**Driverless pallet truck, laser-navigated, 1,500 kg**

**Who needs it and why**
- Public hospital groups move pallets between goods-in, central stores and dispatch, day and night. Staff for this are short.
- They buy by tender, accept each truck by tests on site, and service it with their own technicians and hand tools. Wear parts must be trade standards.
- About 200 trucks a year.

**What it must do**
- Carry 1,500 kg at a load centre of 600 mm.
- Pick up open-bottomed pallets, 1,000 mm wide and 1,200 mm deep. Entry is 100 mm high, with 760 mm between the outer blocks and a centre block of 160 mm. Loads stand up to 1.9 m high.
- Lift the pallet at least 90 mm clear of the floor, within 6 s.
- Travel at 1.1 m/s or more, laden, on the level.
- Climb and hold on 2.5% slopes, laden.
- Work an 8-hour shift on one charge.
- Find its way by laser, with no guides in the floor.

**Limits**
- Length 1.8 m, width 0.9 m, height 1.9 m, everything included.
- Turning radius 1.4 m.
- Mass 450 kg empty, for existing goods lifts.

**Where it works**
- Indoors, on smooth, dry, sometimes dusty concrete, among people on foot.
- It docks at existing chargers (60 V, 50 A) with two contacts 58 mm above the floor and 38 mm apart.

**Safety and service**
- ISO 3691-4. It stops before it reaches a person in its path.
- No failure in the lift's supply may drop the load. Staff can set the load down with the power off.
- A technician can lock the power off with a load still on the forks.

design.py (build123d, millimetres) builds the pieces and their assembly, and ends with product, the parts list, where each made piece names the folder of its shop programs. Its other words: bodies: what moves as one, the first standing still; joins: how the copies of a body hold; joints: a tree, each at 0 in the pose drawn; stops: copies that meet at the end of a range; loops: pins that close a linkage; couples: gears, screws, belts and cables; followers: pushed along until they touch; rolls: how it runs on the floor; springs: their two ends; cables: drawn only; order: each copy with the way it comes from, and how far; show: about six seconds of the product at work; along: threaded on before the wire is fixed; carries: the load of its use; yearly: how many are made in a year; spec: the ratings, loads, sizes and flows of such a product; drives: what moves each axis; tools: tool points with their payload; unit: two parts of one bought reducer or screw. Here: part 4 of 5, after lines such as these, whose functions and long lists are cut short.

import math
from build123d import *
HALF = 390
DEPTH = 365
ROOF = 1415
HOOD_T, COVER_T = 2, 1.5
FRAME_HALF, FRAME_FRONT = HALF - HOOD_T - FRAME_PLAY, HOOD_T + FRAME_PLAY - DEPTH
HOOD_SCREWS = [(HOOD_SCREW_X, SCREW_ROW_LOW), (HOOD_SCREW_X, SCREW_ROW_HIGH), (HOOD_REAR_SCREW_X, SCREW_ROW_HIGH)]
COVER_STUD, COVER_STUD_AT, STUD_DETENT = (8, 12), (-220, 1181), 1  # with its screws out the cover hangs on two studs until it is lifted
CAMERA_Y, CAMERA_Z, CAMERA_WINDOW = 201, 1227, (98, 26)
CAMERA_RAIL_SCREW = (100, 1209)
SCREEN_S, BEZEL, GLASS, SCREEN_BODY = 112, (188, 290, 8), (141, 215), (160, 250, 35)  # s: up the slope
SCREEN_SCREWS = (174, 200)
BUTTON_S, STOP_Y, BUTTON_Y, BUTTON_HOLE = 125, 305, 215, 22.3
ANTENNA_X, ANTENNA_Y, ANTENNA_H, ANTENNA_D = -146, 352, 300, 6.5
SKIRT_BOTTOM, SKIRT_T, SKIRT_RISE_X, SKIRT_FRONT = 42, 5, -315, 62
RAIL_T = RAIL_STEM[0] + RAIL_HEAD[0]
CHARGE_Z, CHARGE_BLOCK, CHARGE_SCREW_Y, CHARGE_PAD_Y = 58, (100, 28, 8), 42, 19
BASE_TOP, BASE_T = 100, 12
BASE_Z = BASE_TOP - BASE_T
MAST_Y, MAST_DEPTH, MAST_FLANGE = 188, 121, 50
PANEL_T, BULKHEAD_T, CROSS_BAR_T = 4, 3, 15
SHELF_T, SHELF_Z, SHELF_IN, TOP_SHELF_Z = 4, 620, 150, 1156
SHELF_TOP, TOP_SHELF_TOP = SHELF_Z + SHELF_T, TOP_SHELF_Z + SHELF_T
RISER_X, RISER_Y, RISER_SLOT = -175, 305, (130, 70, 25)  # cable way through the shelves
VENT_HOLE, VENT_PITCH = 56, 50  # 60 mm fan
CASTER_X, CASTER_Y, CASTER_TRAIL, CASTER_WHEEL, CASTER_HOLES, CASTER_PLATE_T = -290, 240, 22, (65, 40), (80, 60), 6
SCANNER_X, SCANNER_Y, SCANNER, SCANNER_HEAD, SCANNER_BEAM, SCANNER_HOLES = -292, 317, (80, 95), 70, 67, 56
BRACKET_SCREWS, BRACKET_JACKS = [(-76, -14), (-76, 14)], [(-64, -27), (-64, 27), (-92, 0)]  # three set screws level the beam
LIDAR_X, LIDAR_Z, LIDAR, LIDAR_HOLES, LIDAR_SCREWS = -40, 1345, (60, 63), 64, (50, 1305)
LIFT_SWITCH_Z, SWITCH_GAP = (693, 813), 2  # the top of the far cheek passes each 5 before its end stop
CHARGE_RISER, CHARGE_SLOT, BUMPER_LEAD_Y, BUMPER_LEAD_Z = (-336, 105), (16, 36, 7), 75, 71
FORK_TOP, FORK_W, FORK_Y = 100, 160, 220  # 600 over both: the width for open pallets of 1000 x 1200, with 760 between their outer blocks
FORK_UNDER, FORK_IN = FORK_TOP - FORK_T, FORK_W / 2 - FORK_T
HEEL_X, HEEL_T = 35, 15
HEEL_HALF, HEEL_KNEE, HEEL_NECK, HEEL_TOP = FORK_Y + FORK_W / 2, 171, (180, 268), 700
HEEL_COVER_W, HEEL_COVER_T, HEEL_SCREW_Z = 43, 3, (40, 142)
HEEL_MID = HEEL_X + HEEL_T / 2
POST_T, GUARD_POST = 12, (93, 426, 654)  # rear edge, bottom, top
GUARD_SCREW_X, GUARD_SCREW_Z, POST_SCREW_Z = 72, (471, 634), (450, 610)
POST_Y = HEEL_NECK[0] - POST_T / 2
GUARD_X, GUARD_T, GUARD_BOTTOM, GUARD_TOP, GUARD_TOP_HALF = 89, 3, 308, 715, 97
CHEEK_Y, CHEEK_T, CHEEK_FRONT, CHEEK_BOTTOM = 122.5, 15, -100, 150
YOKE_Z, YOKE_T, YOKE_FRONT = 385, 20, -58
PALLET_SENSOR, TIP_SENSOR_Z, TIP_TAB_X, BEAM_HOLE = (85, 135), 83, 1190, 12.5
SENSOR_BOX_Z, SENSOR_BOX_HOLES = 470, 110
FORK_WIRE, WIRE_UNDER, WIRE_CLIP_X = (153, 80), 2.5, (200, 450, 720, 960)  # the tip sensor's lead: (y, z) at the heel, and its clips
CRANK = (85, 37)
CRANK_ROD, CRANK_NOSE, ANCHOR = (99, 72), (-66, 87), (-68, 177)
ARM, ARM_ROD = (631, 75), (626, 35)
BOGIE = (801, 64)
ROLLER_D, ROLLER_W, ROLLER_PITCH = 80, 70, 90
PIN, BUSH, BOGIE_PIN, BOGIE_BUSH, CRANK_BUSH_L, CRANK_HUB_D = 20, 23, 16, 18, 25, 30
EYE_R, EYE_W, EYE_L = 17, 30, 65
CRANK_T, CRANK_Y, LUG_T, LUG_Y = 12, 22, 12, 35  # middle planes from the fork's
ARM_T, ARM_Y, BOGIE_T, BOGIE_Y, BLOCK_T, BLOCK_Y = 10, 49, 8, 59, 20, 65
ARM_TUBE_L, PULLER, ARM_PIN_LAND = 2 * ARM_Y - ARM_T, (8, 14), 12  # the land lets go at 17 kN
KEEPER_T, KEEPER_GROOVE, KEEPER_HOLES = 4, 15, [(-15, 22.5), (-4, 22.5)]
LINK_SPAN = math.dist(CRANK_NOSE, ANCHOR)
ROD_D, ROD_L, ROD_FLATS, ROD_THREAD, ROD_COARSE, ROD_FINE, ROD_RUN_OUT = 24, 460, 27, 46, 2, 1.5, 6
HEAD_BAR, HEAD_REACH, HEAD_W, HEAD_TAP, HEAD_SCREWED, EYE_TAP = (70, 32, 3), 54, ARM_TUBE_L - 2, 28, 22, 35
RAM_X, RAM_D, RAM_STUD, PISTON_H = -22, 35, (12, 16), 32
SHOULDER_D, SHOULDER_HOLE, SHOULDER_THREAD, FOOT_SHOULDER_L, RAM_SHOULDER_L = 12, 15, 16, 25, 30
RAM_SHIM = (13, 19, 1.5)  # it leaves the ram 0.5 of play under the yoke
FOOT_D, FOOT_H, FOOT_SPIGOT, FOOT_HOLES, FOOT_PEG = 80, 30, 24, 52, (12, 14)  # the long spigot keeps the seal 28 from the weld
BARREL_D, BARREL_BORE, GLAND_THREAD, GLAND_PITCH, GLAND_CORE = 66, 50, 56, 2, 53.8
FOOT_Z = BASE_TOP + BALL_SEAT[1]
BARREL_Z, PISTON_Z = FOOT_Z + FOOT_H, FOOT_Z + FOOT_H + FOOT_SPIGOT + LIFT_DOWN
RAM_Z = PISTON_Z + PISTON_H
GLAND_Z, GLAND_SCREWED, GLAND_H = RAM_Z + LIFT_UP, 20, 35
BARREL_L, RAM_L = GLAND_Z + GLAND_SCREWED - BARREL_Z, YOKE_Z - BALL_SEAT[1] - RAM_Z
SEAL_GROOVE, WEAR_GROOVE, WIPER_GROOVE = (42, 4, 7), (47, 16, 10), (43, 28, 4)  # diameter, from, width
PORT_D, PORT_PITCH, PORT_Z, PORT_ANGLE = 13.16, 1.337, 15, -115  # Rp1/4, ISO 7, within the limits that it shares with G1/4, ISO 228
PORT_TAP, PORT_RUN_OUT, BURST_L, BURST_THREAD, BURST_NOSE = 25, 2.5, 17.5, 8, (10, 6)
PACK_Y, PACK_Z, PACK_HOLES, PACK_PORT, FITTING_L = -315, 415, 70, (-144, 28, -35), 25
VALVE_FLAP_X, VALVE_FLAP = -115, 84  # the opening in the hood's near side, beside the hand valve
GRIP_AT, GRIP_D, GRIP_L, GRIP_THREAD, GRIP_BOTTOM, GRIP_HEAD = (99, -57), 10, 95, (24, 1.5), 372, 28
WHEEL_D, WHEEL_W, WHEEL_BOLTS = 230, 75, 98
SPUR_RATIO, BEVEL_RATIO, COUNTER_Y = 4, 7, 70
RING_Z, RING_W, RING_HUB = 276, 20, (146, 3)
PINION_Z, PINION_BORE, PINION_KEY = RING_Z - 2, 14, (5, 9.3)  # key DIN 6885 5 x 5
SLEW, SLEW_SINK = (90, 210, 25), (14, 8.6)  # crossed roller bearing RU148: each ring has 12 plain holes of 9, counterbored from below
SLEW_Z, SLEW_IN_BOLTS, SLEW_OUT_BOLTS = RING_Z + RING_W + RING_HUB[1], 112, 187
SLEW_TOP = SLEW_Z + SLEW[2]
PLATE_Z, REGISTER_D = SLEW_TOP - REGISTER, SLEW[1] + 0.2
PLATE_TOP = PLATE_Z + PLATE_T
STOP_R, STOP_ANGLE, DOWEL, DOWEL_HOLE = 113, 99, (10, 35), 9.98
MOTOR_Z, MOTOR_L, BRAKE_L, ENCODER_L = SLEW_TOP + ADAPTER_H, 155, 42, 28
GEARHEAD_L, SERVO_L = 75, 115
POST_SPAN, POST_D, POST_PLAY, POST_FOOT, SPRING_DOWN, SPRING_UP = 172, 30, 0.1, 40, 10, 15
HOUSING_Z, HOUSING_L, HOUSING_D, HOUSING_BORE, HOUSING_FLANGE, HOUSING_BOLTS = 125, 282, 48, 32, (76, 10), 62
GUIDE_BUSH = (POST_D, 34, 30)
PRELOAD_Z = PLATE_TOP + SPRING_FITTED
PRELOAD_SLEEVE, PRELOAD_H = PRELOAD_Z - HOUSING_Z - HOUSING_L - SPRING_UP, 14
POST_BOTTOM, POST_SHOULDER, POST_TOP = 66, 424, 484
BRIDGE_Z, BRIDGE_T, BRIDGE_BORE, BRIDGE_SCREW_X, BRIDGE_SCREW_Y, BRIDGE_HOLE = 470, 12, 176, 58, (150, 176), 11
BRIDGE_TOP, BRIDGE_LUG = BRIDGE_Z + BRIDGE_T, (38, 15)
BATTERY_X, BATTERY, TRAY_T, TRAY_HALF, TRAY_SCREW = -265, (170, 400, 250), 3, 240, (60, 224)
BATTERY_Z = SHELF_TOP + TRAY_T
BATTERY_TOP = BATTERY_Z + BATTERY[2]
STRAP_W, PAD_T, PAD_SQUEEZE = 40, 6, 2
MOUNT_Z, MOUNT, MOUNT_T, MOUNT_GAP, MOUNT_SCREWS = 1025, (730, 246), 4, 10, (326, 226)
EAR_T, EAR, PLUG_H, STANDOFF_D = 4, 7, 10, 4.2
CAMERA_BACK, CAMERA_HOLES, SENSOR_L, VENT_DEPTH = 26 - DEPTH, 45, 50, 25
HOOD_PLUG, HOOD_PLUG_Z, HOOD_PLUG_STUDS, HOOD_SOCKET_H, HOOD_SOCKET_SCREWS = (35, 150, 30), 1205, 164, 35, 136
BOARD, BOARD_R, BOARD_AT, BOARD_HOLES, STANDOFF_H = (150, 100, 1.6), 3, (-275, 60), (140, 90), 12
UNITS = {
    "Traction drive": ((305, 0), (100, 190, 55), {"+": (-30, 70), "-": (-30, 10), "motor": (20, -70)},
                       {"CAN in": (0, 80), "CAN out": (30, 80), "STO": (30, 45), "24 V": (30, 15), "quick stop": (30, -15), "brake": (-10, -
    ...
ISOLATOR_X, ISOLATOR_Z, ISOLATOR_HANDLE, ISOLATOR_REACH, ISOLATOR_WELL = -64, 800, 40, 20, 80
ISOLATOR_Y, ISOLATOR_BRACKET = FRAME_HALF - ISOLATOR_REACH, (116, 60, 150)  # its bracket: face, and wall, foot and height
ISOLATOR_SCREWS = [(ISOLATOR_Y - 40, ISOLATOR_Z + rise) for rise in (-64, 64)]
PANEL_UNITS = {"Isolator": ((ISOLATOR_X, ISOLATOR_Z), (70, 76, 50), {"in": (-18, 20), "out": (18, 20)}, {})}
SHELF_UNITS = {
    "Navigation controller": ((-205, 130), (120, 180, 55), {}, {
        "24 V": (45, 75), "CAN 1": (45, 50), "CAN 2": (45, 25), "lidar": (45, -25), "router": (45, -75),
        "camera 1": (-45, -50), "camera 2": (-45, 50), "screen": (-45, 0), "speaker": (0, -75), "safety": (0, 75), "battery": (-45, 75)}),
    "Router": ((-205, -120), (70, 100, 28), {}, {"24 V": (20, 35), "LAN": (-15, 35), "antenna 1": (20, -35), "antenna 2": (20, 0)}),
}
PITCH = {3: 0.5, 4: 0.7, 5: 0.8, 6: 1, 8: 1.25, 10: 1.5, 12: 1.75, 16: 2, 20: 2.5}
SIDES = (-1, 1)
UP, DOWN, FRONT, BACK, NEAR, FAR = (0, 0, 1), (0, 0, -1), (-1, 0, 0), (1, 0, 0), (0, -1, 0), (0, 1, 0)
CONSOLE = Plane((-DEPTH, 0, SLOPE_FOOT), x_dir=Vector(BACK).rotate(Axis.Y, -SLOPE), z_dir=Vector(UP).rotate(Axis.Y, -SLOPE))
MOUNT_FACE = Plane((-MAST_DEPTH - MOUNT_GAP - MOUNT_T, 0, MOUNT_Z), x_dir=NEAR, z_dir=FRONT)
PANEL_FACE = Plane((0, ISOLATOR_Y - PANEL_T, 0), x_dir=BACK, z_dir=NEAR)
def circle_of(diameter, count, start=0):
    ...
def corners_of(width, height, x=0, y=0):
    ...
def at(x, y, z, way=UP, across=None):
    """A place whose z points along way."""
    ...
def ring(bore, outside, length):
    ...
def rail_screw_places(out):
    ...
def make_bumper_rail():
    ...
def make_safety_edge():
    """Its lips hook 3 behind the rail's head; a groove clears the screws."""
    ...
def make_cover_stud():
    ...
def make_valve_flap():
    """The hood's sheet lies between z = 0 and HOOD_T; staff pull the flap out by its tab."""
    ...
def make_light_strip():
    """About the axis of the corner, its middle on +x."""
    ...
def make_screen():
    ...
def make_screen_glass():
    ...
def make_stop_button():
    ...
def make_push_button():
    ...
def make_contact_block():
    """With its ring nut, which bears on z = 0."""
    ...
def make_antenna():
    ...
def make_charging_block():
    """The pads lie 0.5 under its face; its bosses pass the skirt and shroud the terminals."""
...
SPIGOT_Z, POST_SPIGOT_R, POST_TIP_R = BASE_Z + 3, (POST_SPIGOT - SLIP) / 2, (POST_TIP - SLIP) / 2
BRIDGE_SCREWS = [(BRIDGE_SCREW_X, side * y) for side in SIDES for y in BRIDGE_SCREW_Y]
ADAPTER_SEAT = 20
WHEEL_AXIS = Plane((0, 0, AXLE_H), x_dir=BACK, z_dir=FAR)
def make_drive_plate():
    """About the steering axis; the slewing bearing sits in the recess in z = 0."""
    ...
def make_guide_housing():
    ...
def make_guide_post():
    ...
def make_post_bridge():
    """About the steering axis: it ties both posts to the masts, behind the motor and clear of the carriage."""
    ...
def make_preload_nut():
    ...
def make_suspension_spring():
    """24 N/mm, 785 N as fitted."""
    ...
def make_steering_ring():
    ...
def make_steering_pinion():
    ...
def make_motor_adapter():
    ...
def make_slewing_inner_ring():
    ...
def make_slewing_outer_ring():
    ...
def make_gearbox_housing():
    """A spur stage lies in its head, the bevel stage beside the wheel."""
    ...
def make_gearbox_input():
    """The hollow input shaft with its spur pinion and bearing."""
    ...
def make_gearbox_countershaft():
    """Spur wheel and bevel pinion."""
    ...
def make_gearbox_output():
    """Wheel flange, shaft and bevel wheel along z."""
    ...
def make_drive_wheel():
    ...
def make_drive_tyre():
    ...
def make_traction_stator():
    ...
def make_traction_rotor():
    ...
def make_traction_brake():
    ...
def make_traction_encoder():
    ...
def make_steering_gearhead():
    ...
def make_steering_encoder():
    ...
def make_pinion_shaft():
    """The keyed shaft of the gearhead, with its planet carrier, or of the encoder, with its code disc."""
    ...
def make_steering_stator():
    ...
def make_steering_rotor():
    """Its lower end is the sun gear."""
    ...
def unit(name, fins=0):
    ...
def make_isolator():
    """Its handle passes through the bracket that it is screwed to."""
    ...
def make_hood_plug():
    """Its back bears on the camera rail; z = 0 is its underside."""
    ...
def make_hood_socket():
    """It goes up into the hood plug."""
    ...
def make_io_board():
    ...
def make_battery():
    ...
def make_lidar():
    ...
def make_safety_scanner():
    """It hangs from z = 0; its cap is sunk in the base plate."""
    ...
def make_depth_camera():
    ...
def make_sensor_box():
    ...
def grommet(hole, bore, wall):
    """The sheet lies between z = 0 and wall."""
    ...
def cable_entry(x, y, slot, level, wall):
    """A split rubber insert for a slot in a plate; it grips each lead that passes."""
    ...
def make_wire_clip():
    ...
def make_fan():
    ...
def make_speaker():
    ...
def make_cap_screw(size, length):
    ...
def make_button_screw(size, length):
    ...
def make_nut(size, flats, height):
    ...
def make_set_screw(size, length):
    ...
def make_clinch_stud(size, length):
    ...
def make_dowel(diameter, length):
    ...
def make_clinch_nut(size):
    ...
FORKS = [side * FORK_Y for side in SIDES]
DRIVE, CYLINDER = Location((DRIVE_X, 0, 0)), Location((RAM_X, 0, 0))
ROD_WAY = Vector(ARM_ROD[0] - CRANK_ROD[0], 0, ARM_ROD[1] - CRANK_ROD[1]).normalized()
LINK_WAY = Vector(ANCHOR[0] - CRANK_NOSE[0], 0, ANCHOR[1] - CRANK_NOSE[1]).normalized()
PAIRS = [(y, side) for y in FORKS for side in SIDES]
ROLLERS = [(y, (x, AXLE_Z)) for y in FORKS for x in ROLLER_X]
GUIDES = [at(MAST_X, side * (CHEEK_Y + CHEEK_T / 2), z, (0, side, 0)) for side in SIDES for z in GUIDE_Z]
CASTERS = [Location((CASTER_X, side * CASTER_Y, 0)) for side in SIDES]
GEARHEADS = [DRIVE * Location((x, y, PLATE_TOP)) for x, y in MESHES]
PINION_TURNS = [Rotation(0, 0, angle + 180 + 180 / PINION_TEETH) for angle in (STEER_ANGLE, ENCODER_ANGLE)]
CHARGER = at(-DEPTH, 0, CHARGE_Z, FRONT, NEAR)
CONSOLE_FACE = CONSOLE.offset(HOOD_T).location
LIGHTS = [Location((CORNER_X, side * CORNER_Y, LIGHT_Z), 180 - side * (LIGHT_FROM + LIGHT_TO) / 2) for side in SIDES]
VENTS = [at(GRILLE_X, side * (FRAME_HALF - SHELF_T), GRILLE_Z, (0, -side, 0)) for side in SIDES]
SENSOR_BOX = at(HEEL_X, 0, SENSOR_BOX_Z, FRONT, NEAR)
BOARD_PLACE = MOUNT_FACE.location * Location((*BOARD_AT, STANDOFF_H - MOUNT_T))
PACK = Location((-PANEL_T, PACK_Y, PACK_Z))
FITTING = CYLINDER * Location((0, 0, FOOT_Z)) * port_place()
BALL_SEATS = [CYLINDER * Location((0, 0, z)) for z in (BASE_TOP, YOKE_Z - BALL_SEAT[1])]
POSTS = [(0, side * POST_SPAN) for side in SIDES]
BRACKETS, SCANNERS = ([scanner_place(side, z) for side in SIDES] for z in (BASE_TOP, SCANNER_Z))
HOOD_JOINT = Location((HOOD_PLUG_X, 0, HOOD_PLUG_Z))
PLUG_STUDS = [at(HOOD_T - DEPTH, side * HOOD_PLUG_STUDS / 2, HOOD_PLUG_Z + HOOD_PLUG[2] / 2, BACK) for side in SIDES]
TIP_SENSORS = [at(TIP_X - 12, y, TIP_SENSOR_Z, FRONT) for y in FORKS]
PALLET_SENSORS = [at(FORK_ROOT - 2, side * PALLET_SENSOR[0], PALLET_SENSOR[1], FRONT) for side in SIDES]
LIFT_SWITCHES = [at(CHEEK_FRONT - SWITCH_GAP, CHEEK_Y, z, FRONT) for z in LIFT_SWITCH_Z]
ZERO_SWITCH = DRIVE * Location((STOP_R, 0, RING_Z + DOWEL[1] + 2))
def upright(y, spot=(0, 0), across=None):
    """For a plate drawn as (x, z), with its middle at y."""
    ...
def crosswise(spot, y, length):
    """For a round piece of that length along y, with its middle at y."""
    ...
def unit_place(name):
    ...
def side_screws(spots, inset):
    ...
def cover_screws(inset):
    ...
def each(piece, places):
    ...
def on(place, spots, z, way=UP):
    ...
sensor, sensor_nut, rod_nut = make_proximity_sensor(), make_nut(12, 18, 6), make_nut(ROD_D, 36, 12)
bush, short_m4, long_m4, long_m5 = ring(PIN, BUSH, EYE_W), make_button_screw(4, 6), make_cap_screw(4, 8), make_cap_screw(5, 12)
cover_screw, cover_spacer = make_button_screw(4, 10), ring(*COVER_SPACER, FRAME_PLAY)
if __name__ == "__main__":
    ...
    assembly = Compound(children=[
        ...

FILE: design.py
        at(VALVE_FLAP_X, -HALF, PACK_Z, FAR) * make_valve_flap(),  # Valve flap-1
        *each(make_cover_stud(), [at(COVER_STUD_AT[0], side * (HALF - HOOD_T), COVER_STUD_AT[1], (0, -side, 0)) for side in SIDES]),  # Cover stud
        *each(cover_spacer, side_screws(HOOD_SCREWS, HALF - FRAME_HALF)),  # Hood spacer
        *each(cover_spacer, cover_screws(HALF - FRAME_HALF)),  # Cover spacer
        *each(cover_screw, side_screws(HOOD_SCREWS, 0)),  # Hood screw, thread lock
        *each(cover_screw, cover_screws(HOOD_T - COVER_T)),  # Cover screw, thread lock
        make_bumper_rail(),  # Bumper rail-1
        *each(make_button_screw(4, 10), rail_screw_places(RAIL_T)),  # Rail screw
        make_safety_edge(),  # Safety edge-1
        CHARGER * make_charging_block(),  # Charging block-1
        *each(make_charging_contact(), on(CHARGER, [(side * CHARGE_PAD_Y, 0) for side in SIDES], 0)),  # Charging contact
        *each(long_m4, on(CHARGER, [(side * CHARGE_SCREW_Y, 0) for side in SIDES], CHARGE_BLOCK[2] / 2)),  # Charging block screw
        *each(make_light_strip(), LIGHTS),  # Light strip
        CONSOLE_FACE * Location((SCREEN_S, 0)) * make_screen(),  # Touch screen-1
        CONSOLE_FACE * Location((SCREEN_S, 0)) * make_screen_glass(),  # Screen glass-1
        *each(short_m4, on(CONSOLE.location, corners_of(*SCREEN_SCREWS, SCREEN_S), 0, DOWN)),  # Screen screw
        *each(make_stop_button(), on(CONSOLE_FACE, [(BUTTON_S, side * STOP_Y) for side in SIDES], 0)),  # Emergency stop button
        CONSOLE_FACE * Location((BUTTON_S, BUTTON_Y)) * make_push_button(),  # Start button-1
        CONSOLE_FACE * Location((BUTTON_S, -BUTTON_Y)) * make_push_button(),  # Reset button-1
        *each(make_contact_block(), on(CONSOLE.location, [(BUTTON_S, side * STOP_Y) for side in SIDES], 0)),  # Stop contact block
        *each(make_contact_block(), on(CONSOLE.location, [(BUTTON_S, side * BUTTON_Y) for side in SIDES], 0)),  # Button contact block
        *each(make_antenna(), [Location((ANTENNA_X, side * ANTENNA_Y, ROOF)) for side in SIDES]),  # Antenna
        *each(make_nut(6, 10, 3), [at(ANTENNA_X, side * ANTENNA_Y, ROOF - HOOD_T, DOWN) for side in SIDES]),  # Antenna nut
        make_camera_rail(),  # Camera rail-1
        *each(make_button_screw(4, 8), [at(-DEPTH, side * CAMERA_RAIL_SCREW[0], CAMERA_RAIL_SCREW[1], FRONT) for side in SIDES]),  # Camera rail screw, thread lock
        *each(make_clinch_nut(4), [at(2 * HOOD_T - DEPTH, side * CAMERA_RAIL_SCREW[0], CAMERA_RAIL_SCREW[1], BACK) for side in SIDES]),  # Camera rail nut
        *each(make_clinch_stud(4, 12), PLUG_STUDS),  # Hood plug stud
        HOOD_JOINT * make_hood_plug(),  # Hood plug-1
        *each(make_nut(4, 7, 3.2), [place * Location((0, 0, HOOD_T + EAR_T)) for place in PLUG_STUDS]),  # Hood plug nut, thread lock
        HOOD_JOINT * make_hood_socket(),  # Hood socket-1
        *each(make_cap_screw(4, 12), on(HOOD_JOINT, [(0, side * HOOD_SOCKET_SCREWS / 2) for side in SIDES], -6, DOWN)),  # Hood socket screw
        *each(make_depth_camera(), [at(CAMERA_BACK, side * CAMERA_Y, CAMERA_Z, FRONT) for side in SIDES]),  # Depth camera
        *each(make_cap_screw(3, 5), [at(CAMERA_BACK + HOOD_T, side * CAMERA_Y + k * CAMERA_HOLES / 2, CAMERA_Z, BACK) for side in SIDES for k in SIDES]),  # Camera screw, thread lock

        *each(make_caster_plate(), CASTERS),  # Caster plate
        *each(make_caster_fork(), CASTERS),  # Caster fork
        *each(make_caster_wheel(), [place * at(CASTER_TRAIL, 0, CASTER_WHEEL[0] / 2, FAR) for place in CASTERS]),  # Caster wheel
        *each(make_cap_screw(8, 16), [spot for place in CASTERS for spot in on(place, corners_of(*CASTER_HOLES), BASE_Z - CASTER_PLATE_T, DOWN)]),  # Caster screw, thread lock

        CYLINDER * Location((0, 0, FOOT_Z)) * make_cylinder_foot(),  # Cylinder foot-1
        CYLINDER * Location((0, 0, BARREL_Z)) * make_cylinder_barrel(),  # Cylinder barrel-1
        CYLINDER * Location((0, 0, GLAND_Z)) * make_cylinder_gland(),  # Cylinder gland-1
        CYLINDER * Location((0, 0, RAM_Z)) * make_ram(),  # Cylinder ram-1
        CYLINDER * Location((0, 0, PISTON_Z)) * make_piston(),  # Piston-1
        CYLINDER * Location((0, 0, PISTON_Z + SEAL_GROOVE[1] + 0.7)) * make_piston_seal(),  # Piston seal-1
        CYLINDER * Location((0, 0, PISTON_Z + WEAR_GROOVE[1] + 0.15)) * make_wear_strip(),  # Wear strip-1
        CYLINDER * Location((0, 0, GLAND_Z + WIPER_GROOVE[1])) * make_wiper(),  # Wiper seal-1
        CYLINDER * Location((0, 0, GLAND_Z)) * BREATHER * make_breather(),  # Breather-1
        FITTING * Location((0, 0, PORT_RUN_OUT - PORT_TAP)) * make_burst_valve(),  # Hose burst valve-1
        FITTING * make_hose_fitting(),  # Hose fitting-1
        make_hose(),  # Hydraulic hose-1
        *each(make_ball_washer(), BALL_SEATS),  # Ball washer
        *each(make_conical_seat(), BALL_SEATS),  # Conical seat
        *each(make_shoulder_screw(FOOT_SHOULDER_L), on(CYLINDER, [(side * FOOT_HOLES / 2, 0) for side in SIDES], FOOT_Z, DOWN)),  # Cylinder screw
        Location((RAM_X, 0, YOKE_Z + YOKE_T)) * ring(*RAM_SHIM),  # Ram shim-1
        BALL_SEATS[1] * make_shoulder_screw(RAM_SHOULDER_L),  # Ram screw-1
        PACK * make_power_pack(),  # Hydraulic power pack-1
        *each(make_button_screw(8, 16), [at(0, PACK_Y + side * PACK_HOLES / 2, PACK_Z, BACK) for side in SIDES]),  # Power pack screw, thread lock

        *each(make_guide_post(), on(DRIVE, POSTS, 0)),  # Guide post
        *each(ring(17, 30, 3), on(DRIVE, POSTS, BASE_Z, DOWN)),  # Post washer
        *each(make_nut(16, 24, 14.8), on(DRIVE, POSTS, BASE_Z - 3, DOWN)),  # Post nut
        *each(make_suspension_spring(), on(DRIVE, POSTS, PLATE_TOP)),  # Suspension spring
        *each(make_preload_nut(), on(DRIVE, POSTS, PRELOAD_Z)),  # Preload nut
        *each(make_nut(20, 30, 10), on(DRIVE, POSTS, PRELOAD_Z + PRELOAD_H)),  # Preload lock nut
        DRIVE * Location((0, 0, BRIDGE_Z)) * make_post_bridge(),  # Post bridge-1
        *each(ring(8.4, 16, 1.6), on(DRIVE, BRIDGE_SCREWS, BRIDGE_TOP)),  # Bridge washer
        *each(make_cap_screw(8, 25), on(DRIVE, BRIDGE_SCREWS, BRIDGE_TOP + 1.6)),  # Bridge screw
        DRIVE * Location(GRIP_AT) * make_grip_cylinder(),  # Grip cylinder-1
        DRIVE * Location((*GRIP_AT, PLATE_TOP)) * make_grip_plunger(),  # Grip plunger-1
        make_grip_hose(),  # Grip hose-1
        DRIVE * Location((0, 0, PLATE_Z)) * make_drive_plate(),  # Drive plate-1
        *each(make_guide_housing(), on(DRIVE, POSTS, HOUSING_Z)),  # Guide housing
        *each(ring(*GUIDE_BUSH), [DRIVE * Location((x, y, HOUSING_Z + z)) for x, y in POSTS for z in (BUSH_DEPTH - GUIDE_BUSH[2], HOUSING_L - BUSH_DEPTH)]),  # Guide bush
        *each(make_cap_screw(6, 20), on(DRIVE, [(x, side * POST_SPAN + y) for side in SIDES for x, y in HOUSING_HOLES], PLATE_Z - HOUSING_FLANGE[1], DOWN)),  # Housing screw
        DRIVE * Location((0, 0, SLEW_Z)) * make_slewing_outer_ring(),  # Slewing bearing outer ring-1
        DRIVE * Location((0, 0, SLEW_Z)) * make_slewing_inner_ring(),  # Slewing bearing inner ring-1
        *each(make_cap_screw(8, 30), on(DRIVE, SLEW_OUT_HOLES, SLEW_Z + SLEW_SINK[1], DOWN)),  # Bearing screw
        *each(make_dowel(*DOWEL), on(DRIVE, STOP_PINS, PLATE_TOP, DOWN) + on(DRIVE, [(STOP_R, 0)], RING_Z)),  # Steering stop pin
        DRIVE * Location((0, 0, RING_Z)) * make_steering_ring(),  # Steering ring gear-1
        DRIVE * Location((0, 0, SLEW_TOP)) * make_motor_adapter(),  # Motor adapter-1
        *each(make_cap_screw(8, 80), on(DRIVE, SLEW_IN_HOLES, SLEW_TOP + ADAPTER_SEAT)),  # Stack screw
        DRIVE * make_gearbox_housing(),  # Gearbox housing-1
        DRIVE * make_gearbox_input(),  # Gearbox input shaft-1
        DRIVE * Location((0, COUNTER_Y, 0)) * make_gearbox_countershaft(),  # Gearbox countershaft-1
        DRIVE * WHEEL_AXIS.location * make_gearbox_output(),  # Gearbox output flange-1
        DRIVE * WHEEL_AXIS.location * make_drive_wheel(),  # Drive wheel-1
        DRIVE * WHEEL_AXIS.location * make_drive_tyre(),  # Drive tyre-1
        *each(make_cap_screw(12, 25), on(DRIVE * WHEEL_AXIS.location, circle_of(WHEEL_BOLTS, 5), -5, DOWN)),  # Wheel screw
        DRIVE * Location((0, 0, MOTOR_Z)) * make_traction_stator(),  # Traction motor stator-1
        DRIVE * Location((0, 0, MOTOR_Z)) * make_traction_rotor(),  # Traction motor rotor-1
        DRIVE * Location((0, 0, MOTOR_Z + MOTOR_L)) * make_traction_brake(),  # Traction brake-1
        DRIVE * Location((0, 0, MOTOR_Z + MOTOR_L + BRAKE_L)) * make_traction_encoder(),  # Traction encoder-1
        *each(make_cap_screw(8, 25), on(DRIVE, MOTOR_HOLES, MOTOR_Z + 12)),  # Motor screw
        GEARHEADS[0] * make_steering_gearhead(),  # Steering gearhead-1
        GEARHEADS[0] * PINION_TURNS[0] * make_pinion_shaft(),  # Steering output shaft-1
        GEARHEADS[0] * Location((0, 0, GEARHEAD_L)) * make_steering_stator(),  # Steering motor stator-1
        GEARHEADS[0] * Location((0, 0, GEARHEAD_L)) * make_steering_rotor(),  # Steering motor rotor-1
        GEARHEADS[1] * make_steering_encoder(),  # Steering encoder-1
        GEARHEADS[1] * PINION_TURNS[1] * make_pinion_shaft(),  # Steering encoder shaft-1
        *each(make_cap_screw(5, 20), on(DRIVE, NOSE_HOLES, PLATE_TOP + 8)),  # Gearhead screw
        *each(make_steering_pinion(), [place * turned * Location((0, 0, PINION_Z - PLATE_TOP)) for place, turned in zip(GEARHEADS, PINION_TURNS)]),  # Steering pinion

        *each(ring(5.5, 22, 2), on(DRIVE, MESHES, PINION_Z, DOWN)),  # Pinion washer
        *each(long_m5, on(DRIVE, MESHES, PINION_Z - 2, DOWN)),  # Pinion screw, thread lock
        ZERO_SWITCH * sensor,  # Steering zero switch-1
        *each(sensor_nut, on(DRIVE, [(STOP_R, 0)], PLATE_TOP)),  # Zero switch nut

        at(HEEL_X, 0, 0, BACK) * make_heel_plate(),  # Heel plate-1
        *each(make_fork(), [Location((0, y, 0)) for y in FORKS]),  # Fork
        *each(make_tip_plate(), [Location((0, y, FORK_UNDER)) for y in FORKS]),  # Tip plate
        *each(make_tip_rim(), [Location((0, y, 0)) for y in FORKS]),  # Tip rim
        *each(make_sensor_tab(), [at(TIP_TAB_X, y, TIP_SENSOR_Z, BACK) for y in FORKS]),  # Sensor tab
        *each(make_crank_lug(), [upright(y + side * LUG_Y) for y, side in PAIRS]),  # Crank lug
        *each(make_pivot_block(), [upright(y + side * BLOCK_Y, ARM) for y, side in PAIRS]),  # Pivot block
        *each(make_cheek(), [upright(side * CHEEK_Y) for side in SIDES]),  # Carriage cheek
        Location((0, 0, YOKE_Z)) * make_yoke(),  # Yoke-1
        *each(make_load_stop(), [upright(side * POST_Y) for side in SIDES]),  # Load stop
        *each(make_heel_cover(), [at(HEEL_MID, 0, 0, (side, 0, 0), (0, side, 0)) for side in SIDES]),  # Heel cover
        *each(make_button_screw(5, 10), [at(HEEL_MID, side * (HEEL_HALF + HEEL_COVER_T), z, (0, side, 0)) for side in SIDES for z in HEEL_SCREW_Z]),  # Heel cover screw, thread lock
        *each(make_guard_post(), [upright(side * POST_Y) for side in SIDES]),  # Guard post
        *each(make_cap_screw(6, 25), [at(HEEL_X, side * POST_Y, z, FRONT) for side in SIDES for z in POST_SCREW_Z]),  # Guard post screw
        make_load_guard(),  # Load guard-1
        *each(make_button_screw(5, 20), [at(GUARD_SCREW_X, side * HEEL_NECK[0], z, (0, side, 0)) for side in SIDES for z in GUARD_SCREW_Z]),  # Guard screw
        *each(make_clinch_nut(5), [at(GUARD_SCREW_X, side * (HEEL_NECK[0] - POST_T - GUARD_T), z, (0, -side, 0)) for side in SIDES for z in GUARD_SCREW_Z]),  # Guard nut
        *each(make_guide_stud(), GUIDES),  # Guide roller stud
        *each(make_guide_roller(), GUIDES),  # Guide roller
        *each(make_nut(20, 30, 18), [place * at(0, 0, -CHEEK_T, DOWN) for place in GUIDES]),  # Guide roller nut
        *each(sensor, TIP_SENSORS),  # Fork tip sensor
        *each(sensor_nut, [at(TIP_TAB_X, y, TIP_SENSOR_Z, FRONT) for y in FORKS]),  # Tip sensor nut
        *each(make_wire_clip(), [Location((x, side * FORK_WIRE[0], FORK_UNDER)) for side in SIDES for x in WIRE_CLIP_X]),  # Wire clip
        *each(sensor, PALLET_SENSORS),  # Pallet sensor
        *each(sensor_nut, [at(HEEL_X, side * PALLET_SENSOR[0], PALLET_SENSOR[1], FRONT) for side in SIDES]),  # Pallet sensor nut
        SENSOR_BOX * make_sensor_box(),  # Sensor box-1
        *each(long_m4, on(SENSOR_BOX, [(side * SENSOR_BOX_HOLES / 2, 0) for side in SIDES], EAR_T)),  # Sensor box screw

        *each(make_crank_plate(), [upright(y + side * CRANK_Y) for y, side in PAIRS]),  # Crank plate
        *each(make_crank_hub(), [crosswise(CRANK, y, CRANK_HUB_L) for y in FORKS]),  # Crank hub
        *each(ring(PIN, BUSH, CRANK_BUSH_L), [crosswise(CRANK, y + side * (CRANK_SPAN - CRANK_BUSH_L) / 2, CRANK_BUSH_L) for y, side in PAIRS]),  # Crank bush
        *each(make_crank_pin(), [upright(y + LUG_SPAN / 2, CRANK) for y in FORKS]),  # Crank pin
        *each(make_link_pin(), [crosswise(spot, y, CRANK_SPAN) for y in FORKS for spot in (CRANK_ROD, CRANK_NOSE)]),  # Link pin
        *each(make_link(), [upright(y, CRANK_NOSE, LINK_WAY) * Location((LINK_SPAN / 2, 0)) for y in FORKS]),  # Anchor link
        *each(bush, [crosswise(spot, y, EYE_W) for y in FORKS for spot in (CRANK_NOSE, ANCHOR)]),  # Link bush
        *each(make_anchor_pin(), [at(ANCHOR[0], side * (FORK_Y - CRANK_SPAN / 2), ANCHOR[1], (0, side, 0)) for side in SIDES]),  # Anchor pin
        *each(make_keeper(), [upright(y - (LUG_SPAN + KEEPER_T) / 2, CRANK) for y in FORKS] + [upright(side * (FORK_Y + (CRANK_SPAN + KEEPER_T) / 2), ANCHOR) for side in SIDES]),  # Keeper plate
        *each(long_m5, [upright(y - LUG_SPAN / 2 - KEEPER_T, (CRANK[0] + x, CRANK[1] + z)) for y in FORKS for x, z in KEEPER_HOLES]),  # Crank keeper screw
        *each(long_m5, [at(ANCHOR[0] + x, side * (FORK_Y + CRANK_SPAN / 2 + KEEPER_T), ANCHOR[1] + z, (0, side, 0)) for side in SIDES for x, z in KEEPER_HOLES]),  # Anchor keeper screw
        *each(make_rod_eye(), [upright(y, CRANK_ROD, ROD_WAY) for y in FORKS]),  # Rod eye
        *each(bush, [crosswise(CRANK_ROD, y, EYE_W) for y in FORKS]),  # Eye bush
        *each(rod_nut, [upright(y, CRANK_ROD, ROD_WAY) * at(EYE_L, 0, 0, BACK, UP) for y in FORKS]),  # Rod lock nut
        *each(make_pull_rod(), [upright(y, ARM_ROD, ROD_WAY) * at(HEAD_SCREWED - HEAD_REACH, 0, 0, FRONT, UP) for y in FORKS]),  # Pull rod
        *each(make_rod_head(), [upright(y, ARM_ROD, ROD_WAY) for y in FORKS]),  # Rod head
        *each(rod_nut, [upright(y, ARM_ROD, ROD_WAY) * at(-HEAD_REACH, 0, 0, FRONT, UP) for y in FORKS]),  # Head lock nut
        *each(bush, [crosswise(ARM_ROD, y + side * (HEAD_W - EYE_W) / 2, EYE_W) for y, side in PAIRS]),  # Head bush
        *each(make_head_pin(), [crosswise(ARM_ROD, y, ARM_SPAN) for y in FORKS]),  # Head pin
        *each(make_arm_plate(), [upright(y + side * ARM_Y) for y, side in PAIRS]),  # Arm plate
        *each(make_arm_tube(), [crosswise(ARM, y, ARM_TUBE_L) for y in FORKS]),  # Arm tube
        *each(bush, [crosswise(ARM, y + side * (ARM_SPAN - EYE_W) / 2, EYE_W) for y, side in PAIRS]),  # Arm bush
        *each(make_arm_pin(), [crosswise(ARM, y, 2 * FORK_IN) for y in FORKS]),  # Arm pin
        *each(make_bogie_pin(), [crosswise(BOGIE, y, BOGIE_SPAN) for y in FORKS]),  # Bogie pin
        *each(make_bogie_plate(), [upright(y + side * BOGIE_Y, BOGIE) for y, side in PAIRS]),  # Bogie plate
        *each(ring(BOGIE_PIN, BOGIE_BUSH, ARM_T), [crosswise(BOGIE, y + side * ARM_Y, ARM_T) for y, side in PAIRS]),  # Bogie bush
        *each(make_roller_axle(), [crosswise(spot, y, BOGIE_SPAN) for y, spot in ROLLERS]),  # Roller axle
        *each(make_circlip(), [at(spot[0], y - BOGIE_SPAN / 2 + CLIP_Z, spot[1], FAR) for y, spot in ROLLERS]),  # Axle circlip
        *each(make_axle_spacer(), [crosswise(spot, y + side * (ROLLER_W + AXLE_SPACER_L) / 2, AXLE_SPACER_L) for y, spot in ROLLERS for side in SIDES]),  # Axle spacer
        *each(make_roller_sleeve(), [crosswise(spot, y, ROLLER_W) for y, spot in ROLLERS]),  # Roller sleeve
        *each(make_roller_hub(), [crosswise(spot, y, ROLLER_W) for y, spot in ROLLERS]),  # Roller hub
        *each(make_roller_tyre(), [crosswise(spot, y, ROLLER_W) for y, spot in ROLLERS]),  # Roller tyre

        Location((BATTERY_X, 0, SHELF_TOP)) * make_battery_tray(),  # Battery tray-1
        *each(make_cap_screw(6, 12), [Location((x, y, BATTERY_Z)) for x, y in corners_of(2 * TRAY_SCREW[0], 2 * TRAY_SCREW[1], BATTERY_X)]),  # Tray screw, thread lock
        *each(make_clinch_nut(6), [at(BATTERY_X + k * TRAY_SCREW[0], side * TRAY_SCREW[1], SHELF_Z, DOWN) for side in SIDES for k in (-1, 0, 1)]),  # Shelf nut
        Location((BATTERY_X, 0, BATTERY_Z)) * make_battery(),  # Battery-1
        Location((BATTERY_X, 0, BATTERY_TOP - PAD_SQUEEZE)) * make_battery_pad(),  # Battery pad-1
        Location((BATTERY_X, 0, BATTERY_Z)) * make_battery_strap(),  # Battery strap-1
        *each(make_cap_screw(6, 16), [Location((BATTERY_X, side * TRAY_SCREW[1], BATTERY_Z + TRAY_T)) for side in SIDES]),  # Strap screw, thread lock
        MOUNT_FACE.location * make_electrical_plate(),  # Electrical plate-1
        *each(ring(6.4, 12, MOUNT_GAP), on(MOUNT_FACE.location, corners_of(*MOUNT_SCREWS), -MOUNT_T - MOUNT_GAP)),  # Plate spacer
        *each(make_cap_screw(6, 25), on(MOUNT_FACE.location, corners_of(*MOUNT_SCREWS), 0)),  # Plate screw
        unit_place("Traction drive") * unit("Traction drive", 5),  # Traction drive-1
        unit_place("Steering drive") * unit("Steering drive", 4),  # Steering drive-1
        unit_place("Return busbar") * unit("Return busbar"),  # Return busbar-1
        unit_place("Main contactor") * unit("Main contactor"),  # Main contactor-1
        unit_place("Main fuse") * unit("Main fuse"),  # Main fuse-1
        unit_place("Steering fuse") * unit("Steering fuse"),  # Steering fuse-1
        unit_place("Converter fuse") * unit("Converter fuse"),  # Converter fuse-1
        unit_place("Pump contactor") * unit("Pump contactor"),  # Pump contactor-1
        unit_place("Charge fuse") * unit("Charge fuse"),  # Charge fuse-1
        unit_place("Pump fuse") * unit("Pump fuse"),  # Pump fuse-1
        unit_place("Precharge relay") * unit("Precharge relay"),  # Precharge relay-1
        make_isolator_bracket(),  # Isolator bracket-1
        at(ISOLATOR_X, ISOLATOR_Y, ISOLATOR_Z, FAR) * make_isolator_collar(),  # Isolator collar-1
        *each(make_cap_screw(5, 8), [at(-2 * PANEL_T, y, z, FRONT) for y, z in ISOLATOR_SCREWS]),  # Isolator bracket screw, thread lock
        unit_place("Isolator") * make_isolator(),  # Isolator-1
        *each(long_m4, on(PANEL_FACE.location, unit_holes(PANEL_UNITS), EAR_T)),  # Isolator screw
        unit_place("Converter") * unit("Converter", 4),  # Converter-1
        unit_place("Terminal block") * unit("Terminal block"),  # Terminal block-1
        unit_place("Brake relay") * unit("Brake relay"),  # Brake relay-1
        unit_place("Safety controller") * unit("Safety controller"),  # Safety controller-1
        *each(long_m4, on(MOUNT_FACE.location, unit_holes(UNITS), EAR_T)),  # Unit screw
        *each(ring(3, STANDOFF_D, STANDOFF_H), on(MOUNT_FACE.location, corners_of(*BOARD_HOLES, *BOARD_AT), -MOUNT_T)),  # Board standoff
        BOARD_PLACE * make_io_board(),  # IO board-1
        *each(make_cap_screw(3, 8), on(BOARD_PLACE, corners_of(*BOARD_HOLES), BOARD[2])),  # Board screw
        unit_place("Navigation controller") * unit("Navigation controller", 5),  # Navigation controller-1
        unit_place("Router") * unit("Router"),  # Router-1
        *each(long_m4, on(Location(), unit_holes(SHELF_UNITS), TOP_SHELF_TOP + EAR_T)),  # Shelf unit screw
        VENTS[0] * make_speaker(),  # Speaker-1
        VENTS[1] * make_fan(),  # Fan-1
        *each(ring(3.2, 7, 0.5), [spot for place in VENTS for spot in on(place, corners_of(VENT_PITCH, VENT_PITCH), EAR_T)]),  # Vent washer
        *each(make_cap_screw(3, 8), [spot for place in VENTS for spot in on(place, corners_of(VENT_PITCH, VENT_PITCH), EAR_T + 0.5)]),  # Vent screw
        *each(make_scanner_bracket(), BRACKETS),  # Scanner bracket
        *each(make_cap_screw(6, 12), [spot for place in BRACKETS for spot in on(place, BRACKET_SCREWS, SHELF_T)]),  # Scanner bracket screw, thread lock
        *each(make_set_screw(5, 8), [spot for place in BRACKETS for spot in on(place, BRACKET_JACKS, 8)]),  # Levelling screw, thread lock
        *each(make_safety_scanner(), SCANNERS),  # Safety scanner
        *each(make_cap_screw(4, 10), [spot for place in SCANNERS for spot in on(place, corners_of(SCANNER_HOLES, SCANNER_HOLES), SHELF_T)]),  # Scanner screw
        *each(grommet(20, 8, BULKHEAD_T), [at(-MAST_DEPTH, y, z, BACK) for y, z in BULKHEAD_WAYS]),  # Bulkhead grommet
        at(-DEPTH, BUMPER_LEAD_Y, BUMPER_LEAD_Z, BACK) * grommet(8, 4.5, SKIRT_T),  # Skirt grommet-1
        cable_entry(RISER_X, -RISER_Y, RISER_SLOT, SHELF_Z, SHELF_T),  # Near shelf grommet-1
        cable_entry(RISER_X, RISER_Y, RISER_SLOT, SHELF_Z, SHELF_T),  # Far shelf grommet-1
        cable_entry(CHARGE_RISER[0], -CHARGE_RISER[1], CHARGE_SLOT, BASE_Z, BASE_T),  # Near base grommet-1
        cable_entry(*CHARGE_RISER, CHARGE_SLOT, BASE_Z, BASE_T),  # Far base grommet-1
        make_lidar_bracket(),  # Lidar bracket-1
        *each(make_clinch_nut(5), [at(-MAST_DEPTH, side * LIDAR_SCREWS[0] / 2, LIDAR_SCREWS[1], FRONT) for side in SIDES]),  # Bulkhead nut
        *each(make_button_screw(5, 10), [at(BULKHEAD_T + SHELF_T - MAST_DEPTH, side * LIDAR_SCREWS[0] / 2, LIDAR_SCREWS[1], BACK) for side in SIDES]),  # Lidar bracket screw, thread lock
        Location((LIDAR_X, 0, LIDAR_Z)) * make_lidar(),  # Navigation lidar-1
        *each(long_m4, on(Location((LIDAR_X, 0)), corners_of(LIDAR_HOLES, LIDAR_HOLES), LIDAR_Z + EAR_T)),  # Lidar screw
        *each(sensor, LIFT_SWITCHES),  # Lift limit switch
        *each(sensor_nut, [at(-MAST_DEPTH, CHEEK_Y, z, FRONT) for z in LIFT_SWITCH_Z]),  # Lift switch nut
    ])


# ---------------------------------------------------------------- product
GREY, DARK, BLUE, FORK_GREY, ZINC = "#7d7f81 paint", "#393d41 paint", "#3b74e0 paint", "#4b4f53 paint", "zinc steel"
S235, S355, DC01, CRMO, C45 = "mild steel S235", "structural steel S355", "steel DC01", "alloy steel 42CrMo4", "steel C45"


def copies(name, last, first=1):
    return [f"{name}-{k}" for k in range(first, last + 1)]


def share(k, counts):
    """The copies of the k-th of several like assemblies, each of which has so many of each piece."""
    return [copy for name, count in counts.items() for copy in copies(name, (k + 1) * count, k * count + 1)]


def made(material, finish, *names, **more):
    return {name: {"folder": name.lower().replace(" ", "_"), "material": material, "finish": finish, **more} for name in names}


def bought(what, finish, material, grams, threads=(), **more):
    return {"bought": what, "finish": finish, "material": material, "grams": grams, **({"threads": list(threads)} if threads else {}), **more}


def standard(what, *names, **more):
    return {name: {"bought": what, **more} for name in names}


def thread(male, size, start, end, pitch=None):
    return {"male": male, "d": size, "pitch": pitch or PITCH[size], "from": list(start), "to": list(end)}


def tapped_holes(size, spots, start, end):
    return [thread(False, size, (x, y, start), (x, y, end)) for x, y in spots]


def put(names, way=UP, travel=60, **more):
    names = [names] if isinstance(names, str) else names
    return {"put": names, **(more or {"from": list(way), "travel": travel})}


def from_sides(name, count, travel=40, outward=1):
    """Half of the copies come from the near side, half from the far side."""
    return [put(share(k, {name: count // 2}), (0, side * outward, 0), travel) for k, side in enumerate(SIDES)]


def group(name, *steps):
    return {"group": name, "steps": list(steps)}


def hinge(name, on_body, moves, spot, axis=FAR, **more):
    return {"name": name, "type": "hinge", "on": on_body, "moves": moves, "at": list(spot), "axis": list(axis), **more}


def pin_at(spot, y):
    return [spot[0], y, spot[1]]


GEARBOX = "helical bevel gearbox 28:1 for an AGV drive wheel, oil-filled, taper roller bearings, IP65"
TRACTION = "servo motor 48 V 1570 W 5 N m 3000 rpm, flange 110, with spring-applied brake 8 N m 24 V with hand release, and incremental safety encoder PL d with two outputs"
STEERING = "servo gear motor 48 V 400 W 1.27 N m 3000 rpm with encoder and planetary gearbox 35:1"
ENCODER = "multiturn absolute safety encoder 24 V PL d, CANopen and a safe output, with bearing nose and keyed shaft 14"
SLEWING, WHEEL = "crossed roller slewing bearing RU148 90 x 210 x 25, sealed", "polyurethane drive wheel 230 x 75, 1120 kg"
CASTER, GUIDE = "low swivel caster 65 x 40, polyurethane, 300 kg, 88 high", "combined track roller bearing 88.4 with M20 stud, side roller adjustable by screw"
LOAD_ROLLER = "pallet-truck load roller 80 x 70, polyurethane on a steel core, two bearings 6204 fitted, bore 20, 400 kg"
SCREEN, CHARGING = "touch screen 10.1 inch 24 V 8 W, M4 brass inserts", "charging contact block 60 V 50 A, two poles"
GRIP, LINED = "single-acting hydraulic plunger cylinder 10 x 30, 250 bar, threaded body M24 x 1.5", "steel-backed PTFE bush ISO 3547 {} x {} x {}, 140 MPa in motion"
SENSOR_THREAD = [thread(True, 12, (0, 0, 0), (0, 0, SENSOR_L - 5), 1)]
BUTTON_THREAD, BLOCK_THREAD = [thread(True, 22, (0, 0, -1), (0, 0, -14), 1.5)], [thread(False, 22, (0, 0, 0), (0, 0, -13), 1.5)]
SHAFT_THREAD = tapped_holes(5, [(0, 0)], PINION_Z - PLATE_TOP + 0.5, PINION_Z - PLATE_TOP + 14.5)

PIECES = {
    **made(S235, DARK, "Base plate", "Cross bar", "Cover tab"),
    **made(S235, GREY, "Skirt", "Near rear panel", "Far rear panel", "Cover stay", "Bulkhead", "Near shelf", "Far shelf", "Top shelf", "Guard post"),
    **made(S355, GREY, "Mast channel", "Anchor plate", "Anchor lug", "Bridge lug"),
    **made(DC01, GREY, "Hood"), **made(DC01, DARK, "Console"), **made(DC01, BLUE, "Front cover"),
    **made("aluminium 6063-T6", "aluminium", "Bumper rail"),
    **made(S235, ZINC, "Battery tray", "Battery strap", "Lidar bracket", "Scanner bracket", "Isolator bracket", "Isolator collar", "Keeper plate"), **made(S355, ZINC, "Drive plate"),
    **made(S355, ZINC, "Post bridge", threads=[thread(False, GRIP_THREAD[0], (*GRIP_AT, BRIDGE_T), (*GRIP_AT, 0), GRIP_THREAD[1])]),
    **made("galvanised steel DX51D", ZINC, "Electrical plate", "Camera rail"),
    **made(S235, FORK_GREY, "Sensor tab", "Heel cover", "Load guard", "Load stop"),
    **made(S355, FORK_GREY, "Fork", "Tip plate", "Tip rim", "Heel plate", "Carriage cheek", "Yoke", "Crank lug", "Pivot block", "Crank plate", "Crank hub", "Arm plate", "Arm tube", "Bogie plate"),
    **made(CRMO, "blackened steel", "Pull rod", threads=[thread(True, ROD_D, (0, 0, ROD_L), (0, 0, ROD_L - ROD_THREAD), ROD_COARSE), thread(True, ROD_D, (0, 0, 0), (0, 0, ROD_THREAD), ROD_FINE)]),
    **made(C45, "blackened steel", "Rod head", threads=[thread(False, ROD_D, (-HEAD_REACH, 0, 0), (HEAD_TAP - HEAD_REACH, 0, 0), ROD_FINE)]),
    **made(C45, "blackened steel", "Rod eye", threads=[thread(False, ROD_D, (EYE_L, 0, 0), (EYE_L - EYE_TAP, 0, 0), ROD_COARSE)]),
    **made(C45, "blackened steel", "Anchor link", "Guide housing"),
    **made(CRMO, "blackened steel", "Crank pin", "Anchor pin", "Link pin", "Head pin", "Arm pin", "Bogie pin", "Roller axle"),
    **made(CRMO, "steel", "Steering ring gear", "Steering pinion"),
    **made(S235, ZINC, "Axle spacer"),
    **made(S355, "black paint", "Cylinder foot"),
    **made(S355, "black paint", "Cylinder barrel", threads=[thread(False, GLAND_THREAD, (0, 0, BARREL_L), (0, 0, BARREL_NUT + 4), GLAND_PITCH)]),
    **made("ductile iron", "blackened steel", "Cylinder gland", threads=[thread(True, GLAND_THREAD, (0, 0, 0), (0, 0, GLAND_SCREWED - 4), GLAND_PITCH)]),
    **made(C45, "chrome", "Cylinder ram", threads=[thread(True, RAM_STUD[0], (0, 0, -RAM_STUD[1]), (0, 0, -3))]),
    **made(C45, "steel", "Piston", threads=[thread(False, RAM_STUD[0], (0, 0, PISTON_H), (0, 0, PISTON_H - PISTON_TAP))]),
    **made(CRMO, "chrome", "Guide post", threads=[thread(True, 20, (0, 0, POST_NECK), (0, 0, POST_SHOULDER + 6)), thread(True, 16, (0, 0, POST_BOTTOM), (0, 0, SPIGOT_Z - 4))]),
    **made(C45, ZINC, "Preload nut", threads=[thread(False, 20, (0, 0, PRELOAD_H), (0, 0, -6))]),
    **made("spring steel", "#d8b020 paint", "Suspension spring"), **made("aluminium 6061-T6", "aluminium", "Motor adapter"), **made("FR4", "green plastic", "IO board"),

    "Gearbox housing": bought(GEARBOX, "#2c2f33 paint", "cast iron", 12500, tapped_holes(8, SLEW_IN_HOLES, RING_Z, RING_Z - 15)),
    "Gearbox input shaft": bought(GEARBOX, "steel", "steel", 700),
    "Gearbox countershaft": bought(GEARBOX, "steel", "steel", 1500),
    "Gearbox output flange": bought(GEARBOX, "steel", "steel", 3900, tapped_holes(12, circle_of(WHEEL_BOLTS, 5), 7, 23)),
    "Drive wheel": bought(WHEEL, "cast iron", "cast iron", 5000),
    "Drive tyre": bought(WHEEL, "#b0203a plastic", "polyurethane", 1150),
    "Traction motor stator": bought(TRACTION, "black paint", "aluminium", 4800),
    "Traction motor rotor": bought(TRACTION, "steel", "steel", 2200),
    "Traction brake": bought(TRACTION, ZINC, "steel", 1600),
    "Traction encoder": bought(TRACTION, "black plastic", "aluminium", 200),
    "Steering gearhead": bought(STEERING, "aluminium", "steel", 1500),
    "Steering output shaft": bought(STEERING, "steel", "steel", 380, SHAFT_THREAD),
    "Steering motor stator": bought(STEERING, "black paint", "aluminium", 1000),
    "Steering motor rotor": bought(STEERING, "steel", "steel", 400),
    "Steering encoder": bought(ENCODER, "aluminium", "aluminium", 550),
    "Steering encoder shaft": bought(ENCODER, "steel", "steel", 200, SHAFT_THREAD),
    "Slewing bearing outer ring": bought(SLEWING, "steel", "steel", 3000),
    "Slewing bearing inner ring": bought(SLEWING, "steel", "steel", 1900),
    "Caster plate": bought(CASTER, ZINC, "steel", 500), "Caster fork": bought(CASTER, ZINC, "steel", 400), "Caster wheel": bought(CASTER, "#303233 plastic", "polyurethane", 450),
    "Roller hub": bought(LOAD_ROLLER, "steel", "steel", 1100), "Roller sleeve": bought(LOAD_ROLLER, "steel", "steel", 200), "Roller tyre": bought(LOAD_ROLLER, "#303233 plastic", "polyurethane", 150),
    "Guide roller stud": bought(GUIDE, "steel", "steel", 1000, [thread(True, 20, (0, 0, -12), (0, 0, -36))]), "Guide roller": bought(GUIDE, "steel", "steel", 720),
    "Hydraulic power pack": bought("hydraulic power pack 48 V 800 W with thermal switch, 3 l/min, outlet tee, relief valve 120 bar, check valve, flow regulator, lowering solenoid 24 V, manual lowering valve, 1 l tank", "#2c2f33 paint", "aluminium", 8500,
                                   [thread(False, 8, (0, side * PACK_HOLES / 2, 0), (-15, side * PACK_HOLES / 2, 0)) for side in SIDES]),
    "Hose burst valve": bought("hose burst valve, screw-in cartridge G1/4, 350 bar, shuts at 10 l/min", "steel", "steel", 10, [thread(True, PORT_D, (0, 0, BURST_THREAD), (0, 0, 0), PORT_PITCH)]),
    "Hose fitting": bought("hose fitting R1/4 to DN6 hydraulic hose", ZINC, "steel", 50, [thread(True, PORT_D, (0, 0, 0), (0, 0, -10), PORT_PITCH)]),
    **{name: bought("hydraulic hose DN6 1SC, 225 bar, least bend radius 40", "black rubber", "rubber NBR", grams) for name, grams in (("Hydraulic hose", 90), ("Grip hose", 70))},
    "Grip cylinder": bought(GRIP, "blackened steel", "steel", 300, [thread(True, GRIP_THREAD[0], (0, 0, BRIDGE_TOP), (0, 0, BRIDGE_Z), GRIP_THREAD[1])]),
    "Grip plunger": bought(GRIP, "chrome", "steel", 58),
    "Breather": bought("sintered bronze breather filter M5", "bronze", "bronze", 3, [thread(True, 5, (0, 0, 0), (0, 0, -4))]),
    "Ball washer": bought("spherical washer DIN 6319 C 13, hardened", "blackened steel", "steel", 8),
    "Ram shim": bought("shim ring DIN 988 13 x 19 x 1.5", "steel", "steel", 2),
    "Conical seat": bought("conical seat DIN 6319 D 14.2, hardened", "blackened steel", "steel", 10),
    **{name: bought(f"shoulder screw ISO 7379 {SHOULDER_D} x {length}, M10", "blackened steel", "steel", grams, [thread(True, 10, (0, 0, -3), (0, 0, -SHOULDER_THREAD))])
       for name, length, grams in (("Cylinder screw", FOOT_SHOULDER_L, 46), ("Ram screw", RAM_SHOULDER_L, 50))},
    "Cover stud": bought("weld stud 8 x 12, plain", BLUE, "steel", 5),
    "Valve flap": bought("rubber access plug with pull tab, for a hole of 84", "black rubber", "rubber EPDM", 30),
    "Wear strip": bought("PTFE-bronze wear strip 47 x 50 x 9.7, split", "#8a6a40 plastic", "PTFE", 7, flexible=True),
    "Piston seal": bought("hydraulic piston seal 50 x 42 x 6.3", "#2050a0 plastic", "rubber NBR", 4),
    "Wiper seal": bought("rod wiper 35 x 43 x 4", "black rubber", "rubber NBR", 2),
    **{name: bought(LINED.format(PIN, BUSH, EYE_W), "steel", "steel", 23) for name in ("Link bush", "Eye bush", "Head bush", "Arm bush")},
    "Crank bush": bought(LINED.format(PIN, BUSH, CRANK_BUSH_L), "steel", "steel", 19),
    "Bogie bush": bought(LINED.format(BOGIE_PIN, BOGIE_BUSH, ARM_T), "steel", "steel", 4),

    "Guide bush": bought(LINED.format(*GUIDE_BUSH), "steel", "steel", 46),
    "Axle circlip": bought("circlip DIN 471 20 x 1.2", "blackened steel", "spring steel", 2),
    "Pinion washer": bought("shaft end washer 5.5 x 22 x 2", ZINC, "steel", 6),
    "Bulkhead grommet": bought("rubber grommet for a hole of 20, bore 8", "black rubber", "rubber EPDM", 3),
    "Skirt grommet": bought("rubber grommet for a hole of 8, bore 4.5", "black rubber", "rubber EPDM", 1),
    **{f"{side} shelf grommet": bought("split cable entry grommet 130 x 70 with strain relief", "black rubber", "rubber EPDM", 80) for side in ("Near", "Far")},
    **{f"{side} base grommet": bought("split cable entry grommet 36 x 16 with strain relief", "black rubber", "rubber EPDM", 10) for side in ("Near", "Far")},
    "Wire clip": bought("bond-on cable clip for 3 mm", "black plastic", "PA6", 0.3),
    "Steering stop pin": bought("hardened dowel pin ISO 8734 10 m6 x 35", "steel", "steel", 21),
    "Battery pad": bought("self-adhesive foam strip 40 x 6", "black rubber", "foam", 14),
    **{name: bought("bond-on spacer washer 5.3 x 16 x 3", ZINC, "steel", 4) for name in ("Hood spacer", "Cover spacer")},
    "Plate spacer": bought("spacer sleeve 6.4 x 12 x 10", ZINC, "steel", 6),

    "Battery": bought("LiFePO4 battery 51.2 V 40 Ah with BMS protection, thermistors and switched charge port", "#2c2f33 paint", "steel", 24000),
    "Traction drive": bought("servo drive 48 V 50 A, 100 A peak, CANopen, safe torque off, quick-stop input, logic supply and brake output 24 V", "black paint", "aluminium", 1200),
    "Steering drive": bought("servo drive 48 V 12 A, 36 A peak, CANopen, safe torque off, logic supply and sensor output 24 V", "black paint", "aluminium", 500),
    "Return busbar": bought("insulated busbar 150 A, M8 studs", "black plastic", "PA6-GF30", 220),
    "Main contactor": bought("DC contactor 48 V 150 A with mirror contact, coil 24 V with suppressor", "black plastic", "PA6-GF30", 450),
    "Pump contactor": bought("DC contactor 48 V 80 A, coil 24 V", "black plastic", "PA6-GF30", 380),
    "Main fuse": bought("fuse 100 A 80 V in a covered holder", "black plastic", "PA6-GF30", 120),
    "Steering fuse": bought("fuse 20 A 80 V in a covered holder", "black plastic", "PA6-GF30", 50),
    "Converter fuse": bought("fuse 10 A 80 V in a covered holder", "black plastic", "PA6-GF30", 50),
    "Pump fuse": bought("fuse 30 A 80 V in a covered holder", "black plastic", "PA6-GF30", 50),
    "Charge fuse": bought("fuse 63 A 80 V in a covered holder", "black plastic", "PA6-GF30", 50),
    "Precharge relay": bought("precharge relay 48 V 10 A with resistor 22 ohm 25 W, coil 24 V", "black plastic", "PA6-GF30", 120),
    "Brake relay": bought("safety relay 24 V 6 A, two force-guided relays in series with feedback contacts and varistor, PL e", "#e0c020 plastic", "PA6", 150),
    "Isolator": bought("battery isolator switch 48 V 150 A, for a panel, lockable", "#c0281e plastic", "PA6-GF30", 280),
    "Hood plug": bought("modular keyed plug 24 V 5 A with signal, Ethernet, USB and coaxial inserts", "black plastic", "PA6-GF30", 150,
                        tapped_holes(4, [(0, side * HOOD_SOCKET_SCREWS / 2) for side in SIDES], 0, 8)),
    "Hood socket": bought("modular keyed cable socket 24 V 5 A with signal, Ethernet, USB and coaxial inserts", "black plastic", "PA6-GF30", 170),
    "Converter": bought("DC-DC converter 48 V to 24 V 240 W", "aluminium", "aluminium", 600),
    "Terminal block": bought("fused distribution block 24 V, nine two-pole ways", "grey plastic", "PA6", 160),
    "Safety controller": bought("safety controller 24 V 6 W, two channels, PL d, with speed and angle monitor", "#e0c020 plastic", "PC", 500),
    "Navigation controller": bought("navigation controller 24 V 35 W with inertial sensor, CAN, Ethernet and USB", "#2c2f33 paint", "aluminium", 1400),
    "Router": bought("Wi-Fi and 4G router 24 V 5 W, two antenna ports", "aluminium", "aluminium", 250),
    "Navigation lidar": bought("3D dome lidar 24 V 8 W, 360 x 90 degrees, 30 m, 60 x 63", "black plastic", "aluminium", 260),
    "Safety scanner": bought("safety laser scanner 24 V 6 W, 270 degrees, PL d, switched fields to 5 m, 80 x 80 x 95", "black plastic", "aluminium", 500,
                             tapped_holes(4, corners_of(SCANNER_HOLES, SCANNER_HOLES), 0, -8)),
    "Depth camera": bought("depth camera USB 5 V 2 W, 90 x 25 x 25", "#26292c plastic", "aluminium", 75, tapped_holes(3, [(side * CAMERA_HOLES / 2, 0) for side in SIDES], 0, 4)),
    "Touch screen": bought(SCREEN, "#4a4e52 plastic", "ABS", 900, tapped_holes(4, corners_of(*SCREEN_SCREWS), 0, 6)),
    "Screen glass": bought(SCREEN, "#24272a plastic", "glass", 80),
    "Emergency stop button": bought("emergency stop mushroom head 40, 22 mm mount, latching", "#e01008 plastic", "PA6", 35, BUTTON_THREAD),
    "Start button": bought("flush push button head 22 mm, green", "#20a030 plastic", "PA6", 12, BUTTON_THREAD),
    "Reset button": bought("flush push button head 22 mm, yellow", "#e0d830 plastic", "PA6", 12, BUTTON_THREAD),
    "Stop contact block": bought("switch block 2 NC 24 V with ring nut M22", "black plastic", "PA6", 35, BLOCK_THREAD),
    "Button contact block": bought("switch block 1 NO 24 V with ring nut M22", "black plastic", "PA6", 25, BLOCK_THREAD),
    "Antenna": bought("whip antenna 300 with M6 bulkhead socket", "#a6a6a6 paint", "stainless steel", 45, [thread(True, 6, (0, 0, 0), (0, 0, -12))]),
    "Light strip": bought("self-adhesive silicone LED light strip 24 V 2 W", "#5ff8ff plastic", "silicone", 30),
    "Safety edge": bought("rubber safety edge 19 x 22 for a T rail, with contact strip, 8k2", "black rubber", "rubber EPDM", 520),
    "Charging block": bought(CHARGING, "#55585c plastic", "PA6-GF30", 50), "Charging contact": bought(CHARGING, "copper", "copper", 22),
    "Speaker": bought("loudspeaker 8 ohm 3 W, 60 square", "black plastic", "ABS", 70), "Fan": bought("fan 24 V 2 W, 60 x 25, with finger guard", "black plastic", "PBT-GF30", 60),
    "Sensor box": bought("sensor distribution box 24 V, four M8 ports", "#e0c020 plastic", "PA6", 110),
    **{name: bought("photoelectric sensor M12 x 1, 24 V PNP", "nickel", "brass", 25, SENSOR_THREAD) for name in ("Fork tip sensor", "Pallet sensor")},
    **{name: bought("inductive proximity sensor M12 x 1, 24 V PNP", "nickel", "brass", 25, SENSOR_THREAD) for name in ("Lift limit switch", "Steering zero switch")},

    **standard("STANDOFF M3x12", "Board standoff"), **standard("STUD M4x12", "Hood plug stud"), **standard("ISO2338 5x16", "Mast pin"),
    **standard("CLINCH M4", "Camera rail nut"), **standard("CLINCH M5", "Guard nut", "Bulkhead nut"), **standard("CLINCH M6", "Shelf nut"),
    **standard("ISO7380 M4x6", "Screen screw"), **standard("ISO7380 M4x8", "Camera rail screw, thread lock"), **standard("ISO7380 M4x10", "Hood screw, thread lock", "Cover screw, thread lock", "Rail screw"),
    **standard("ISO7380 M5x10", "Heel cover screw, thread lock", "Lidar bracket screw, thread lock", finish="blackened steel"), **standard("ISO7380 M5x20", "Guard screw", finish="blackened steel"),
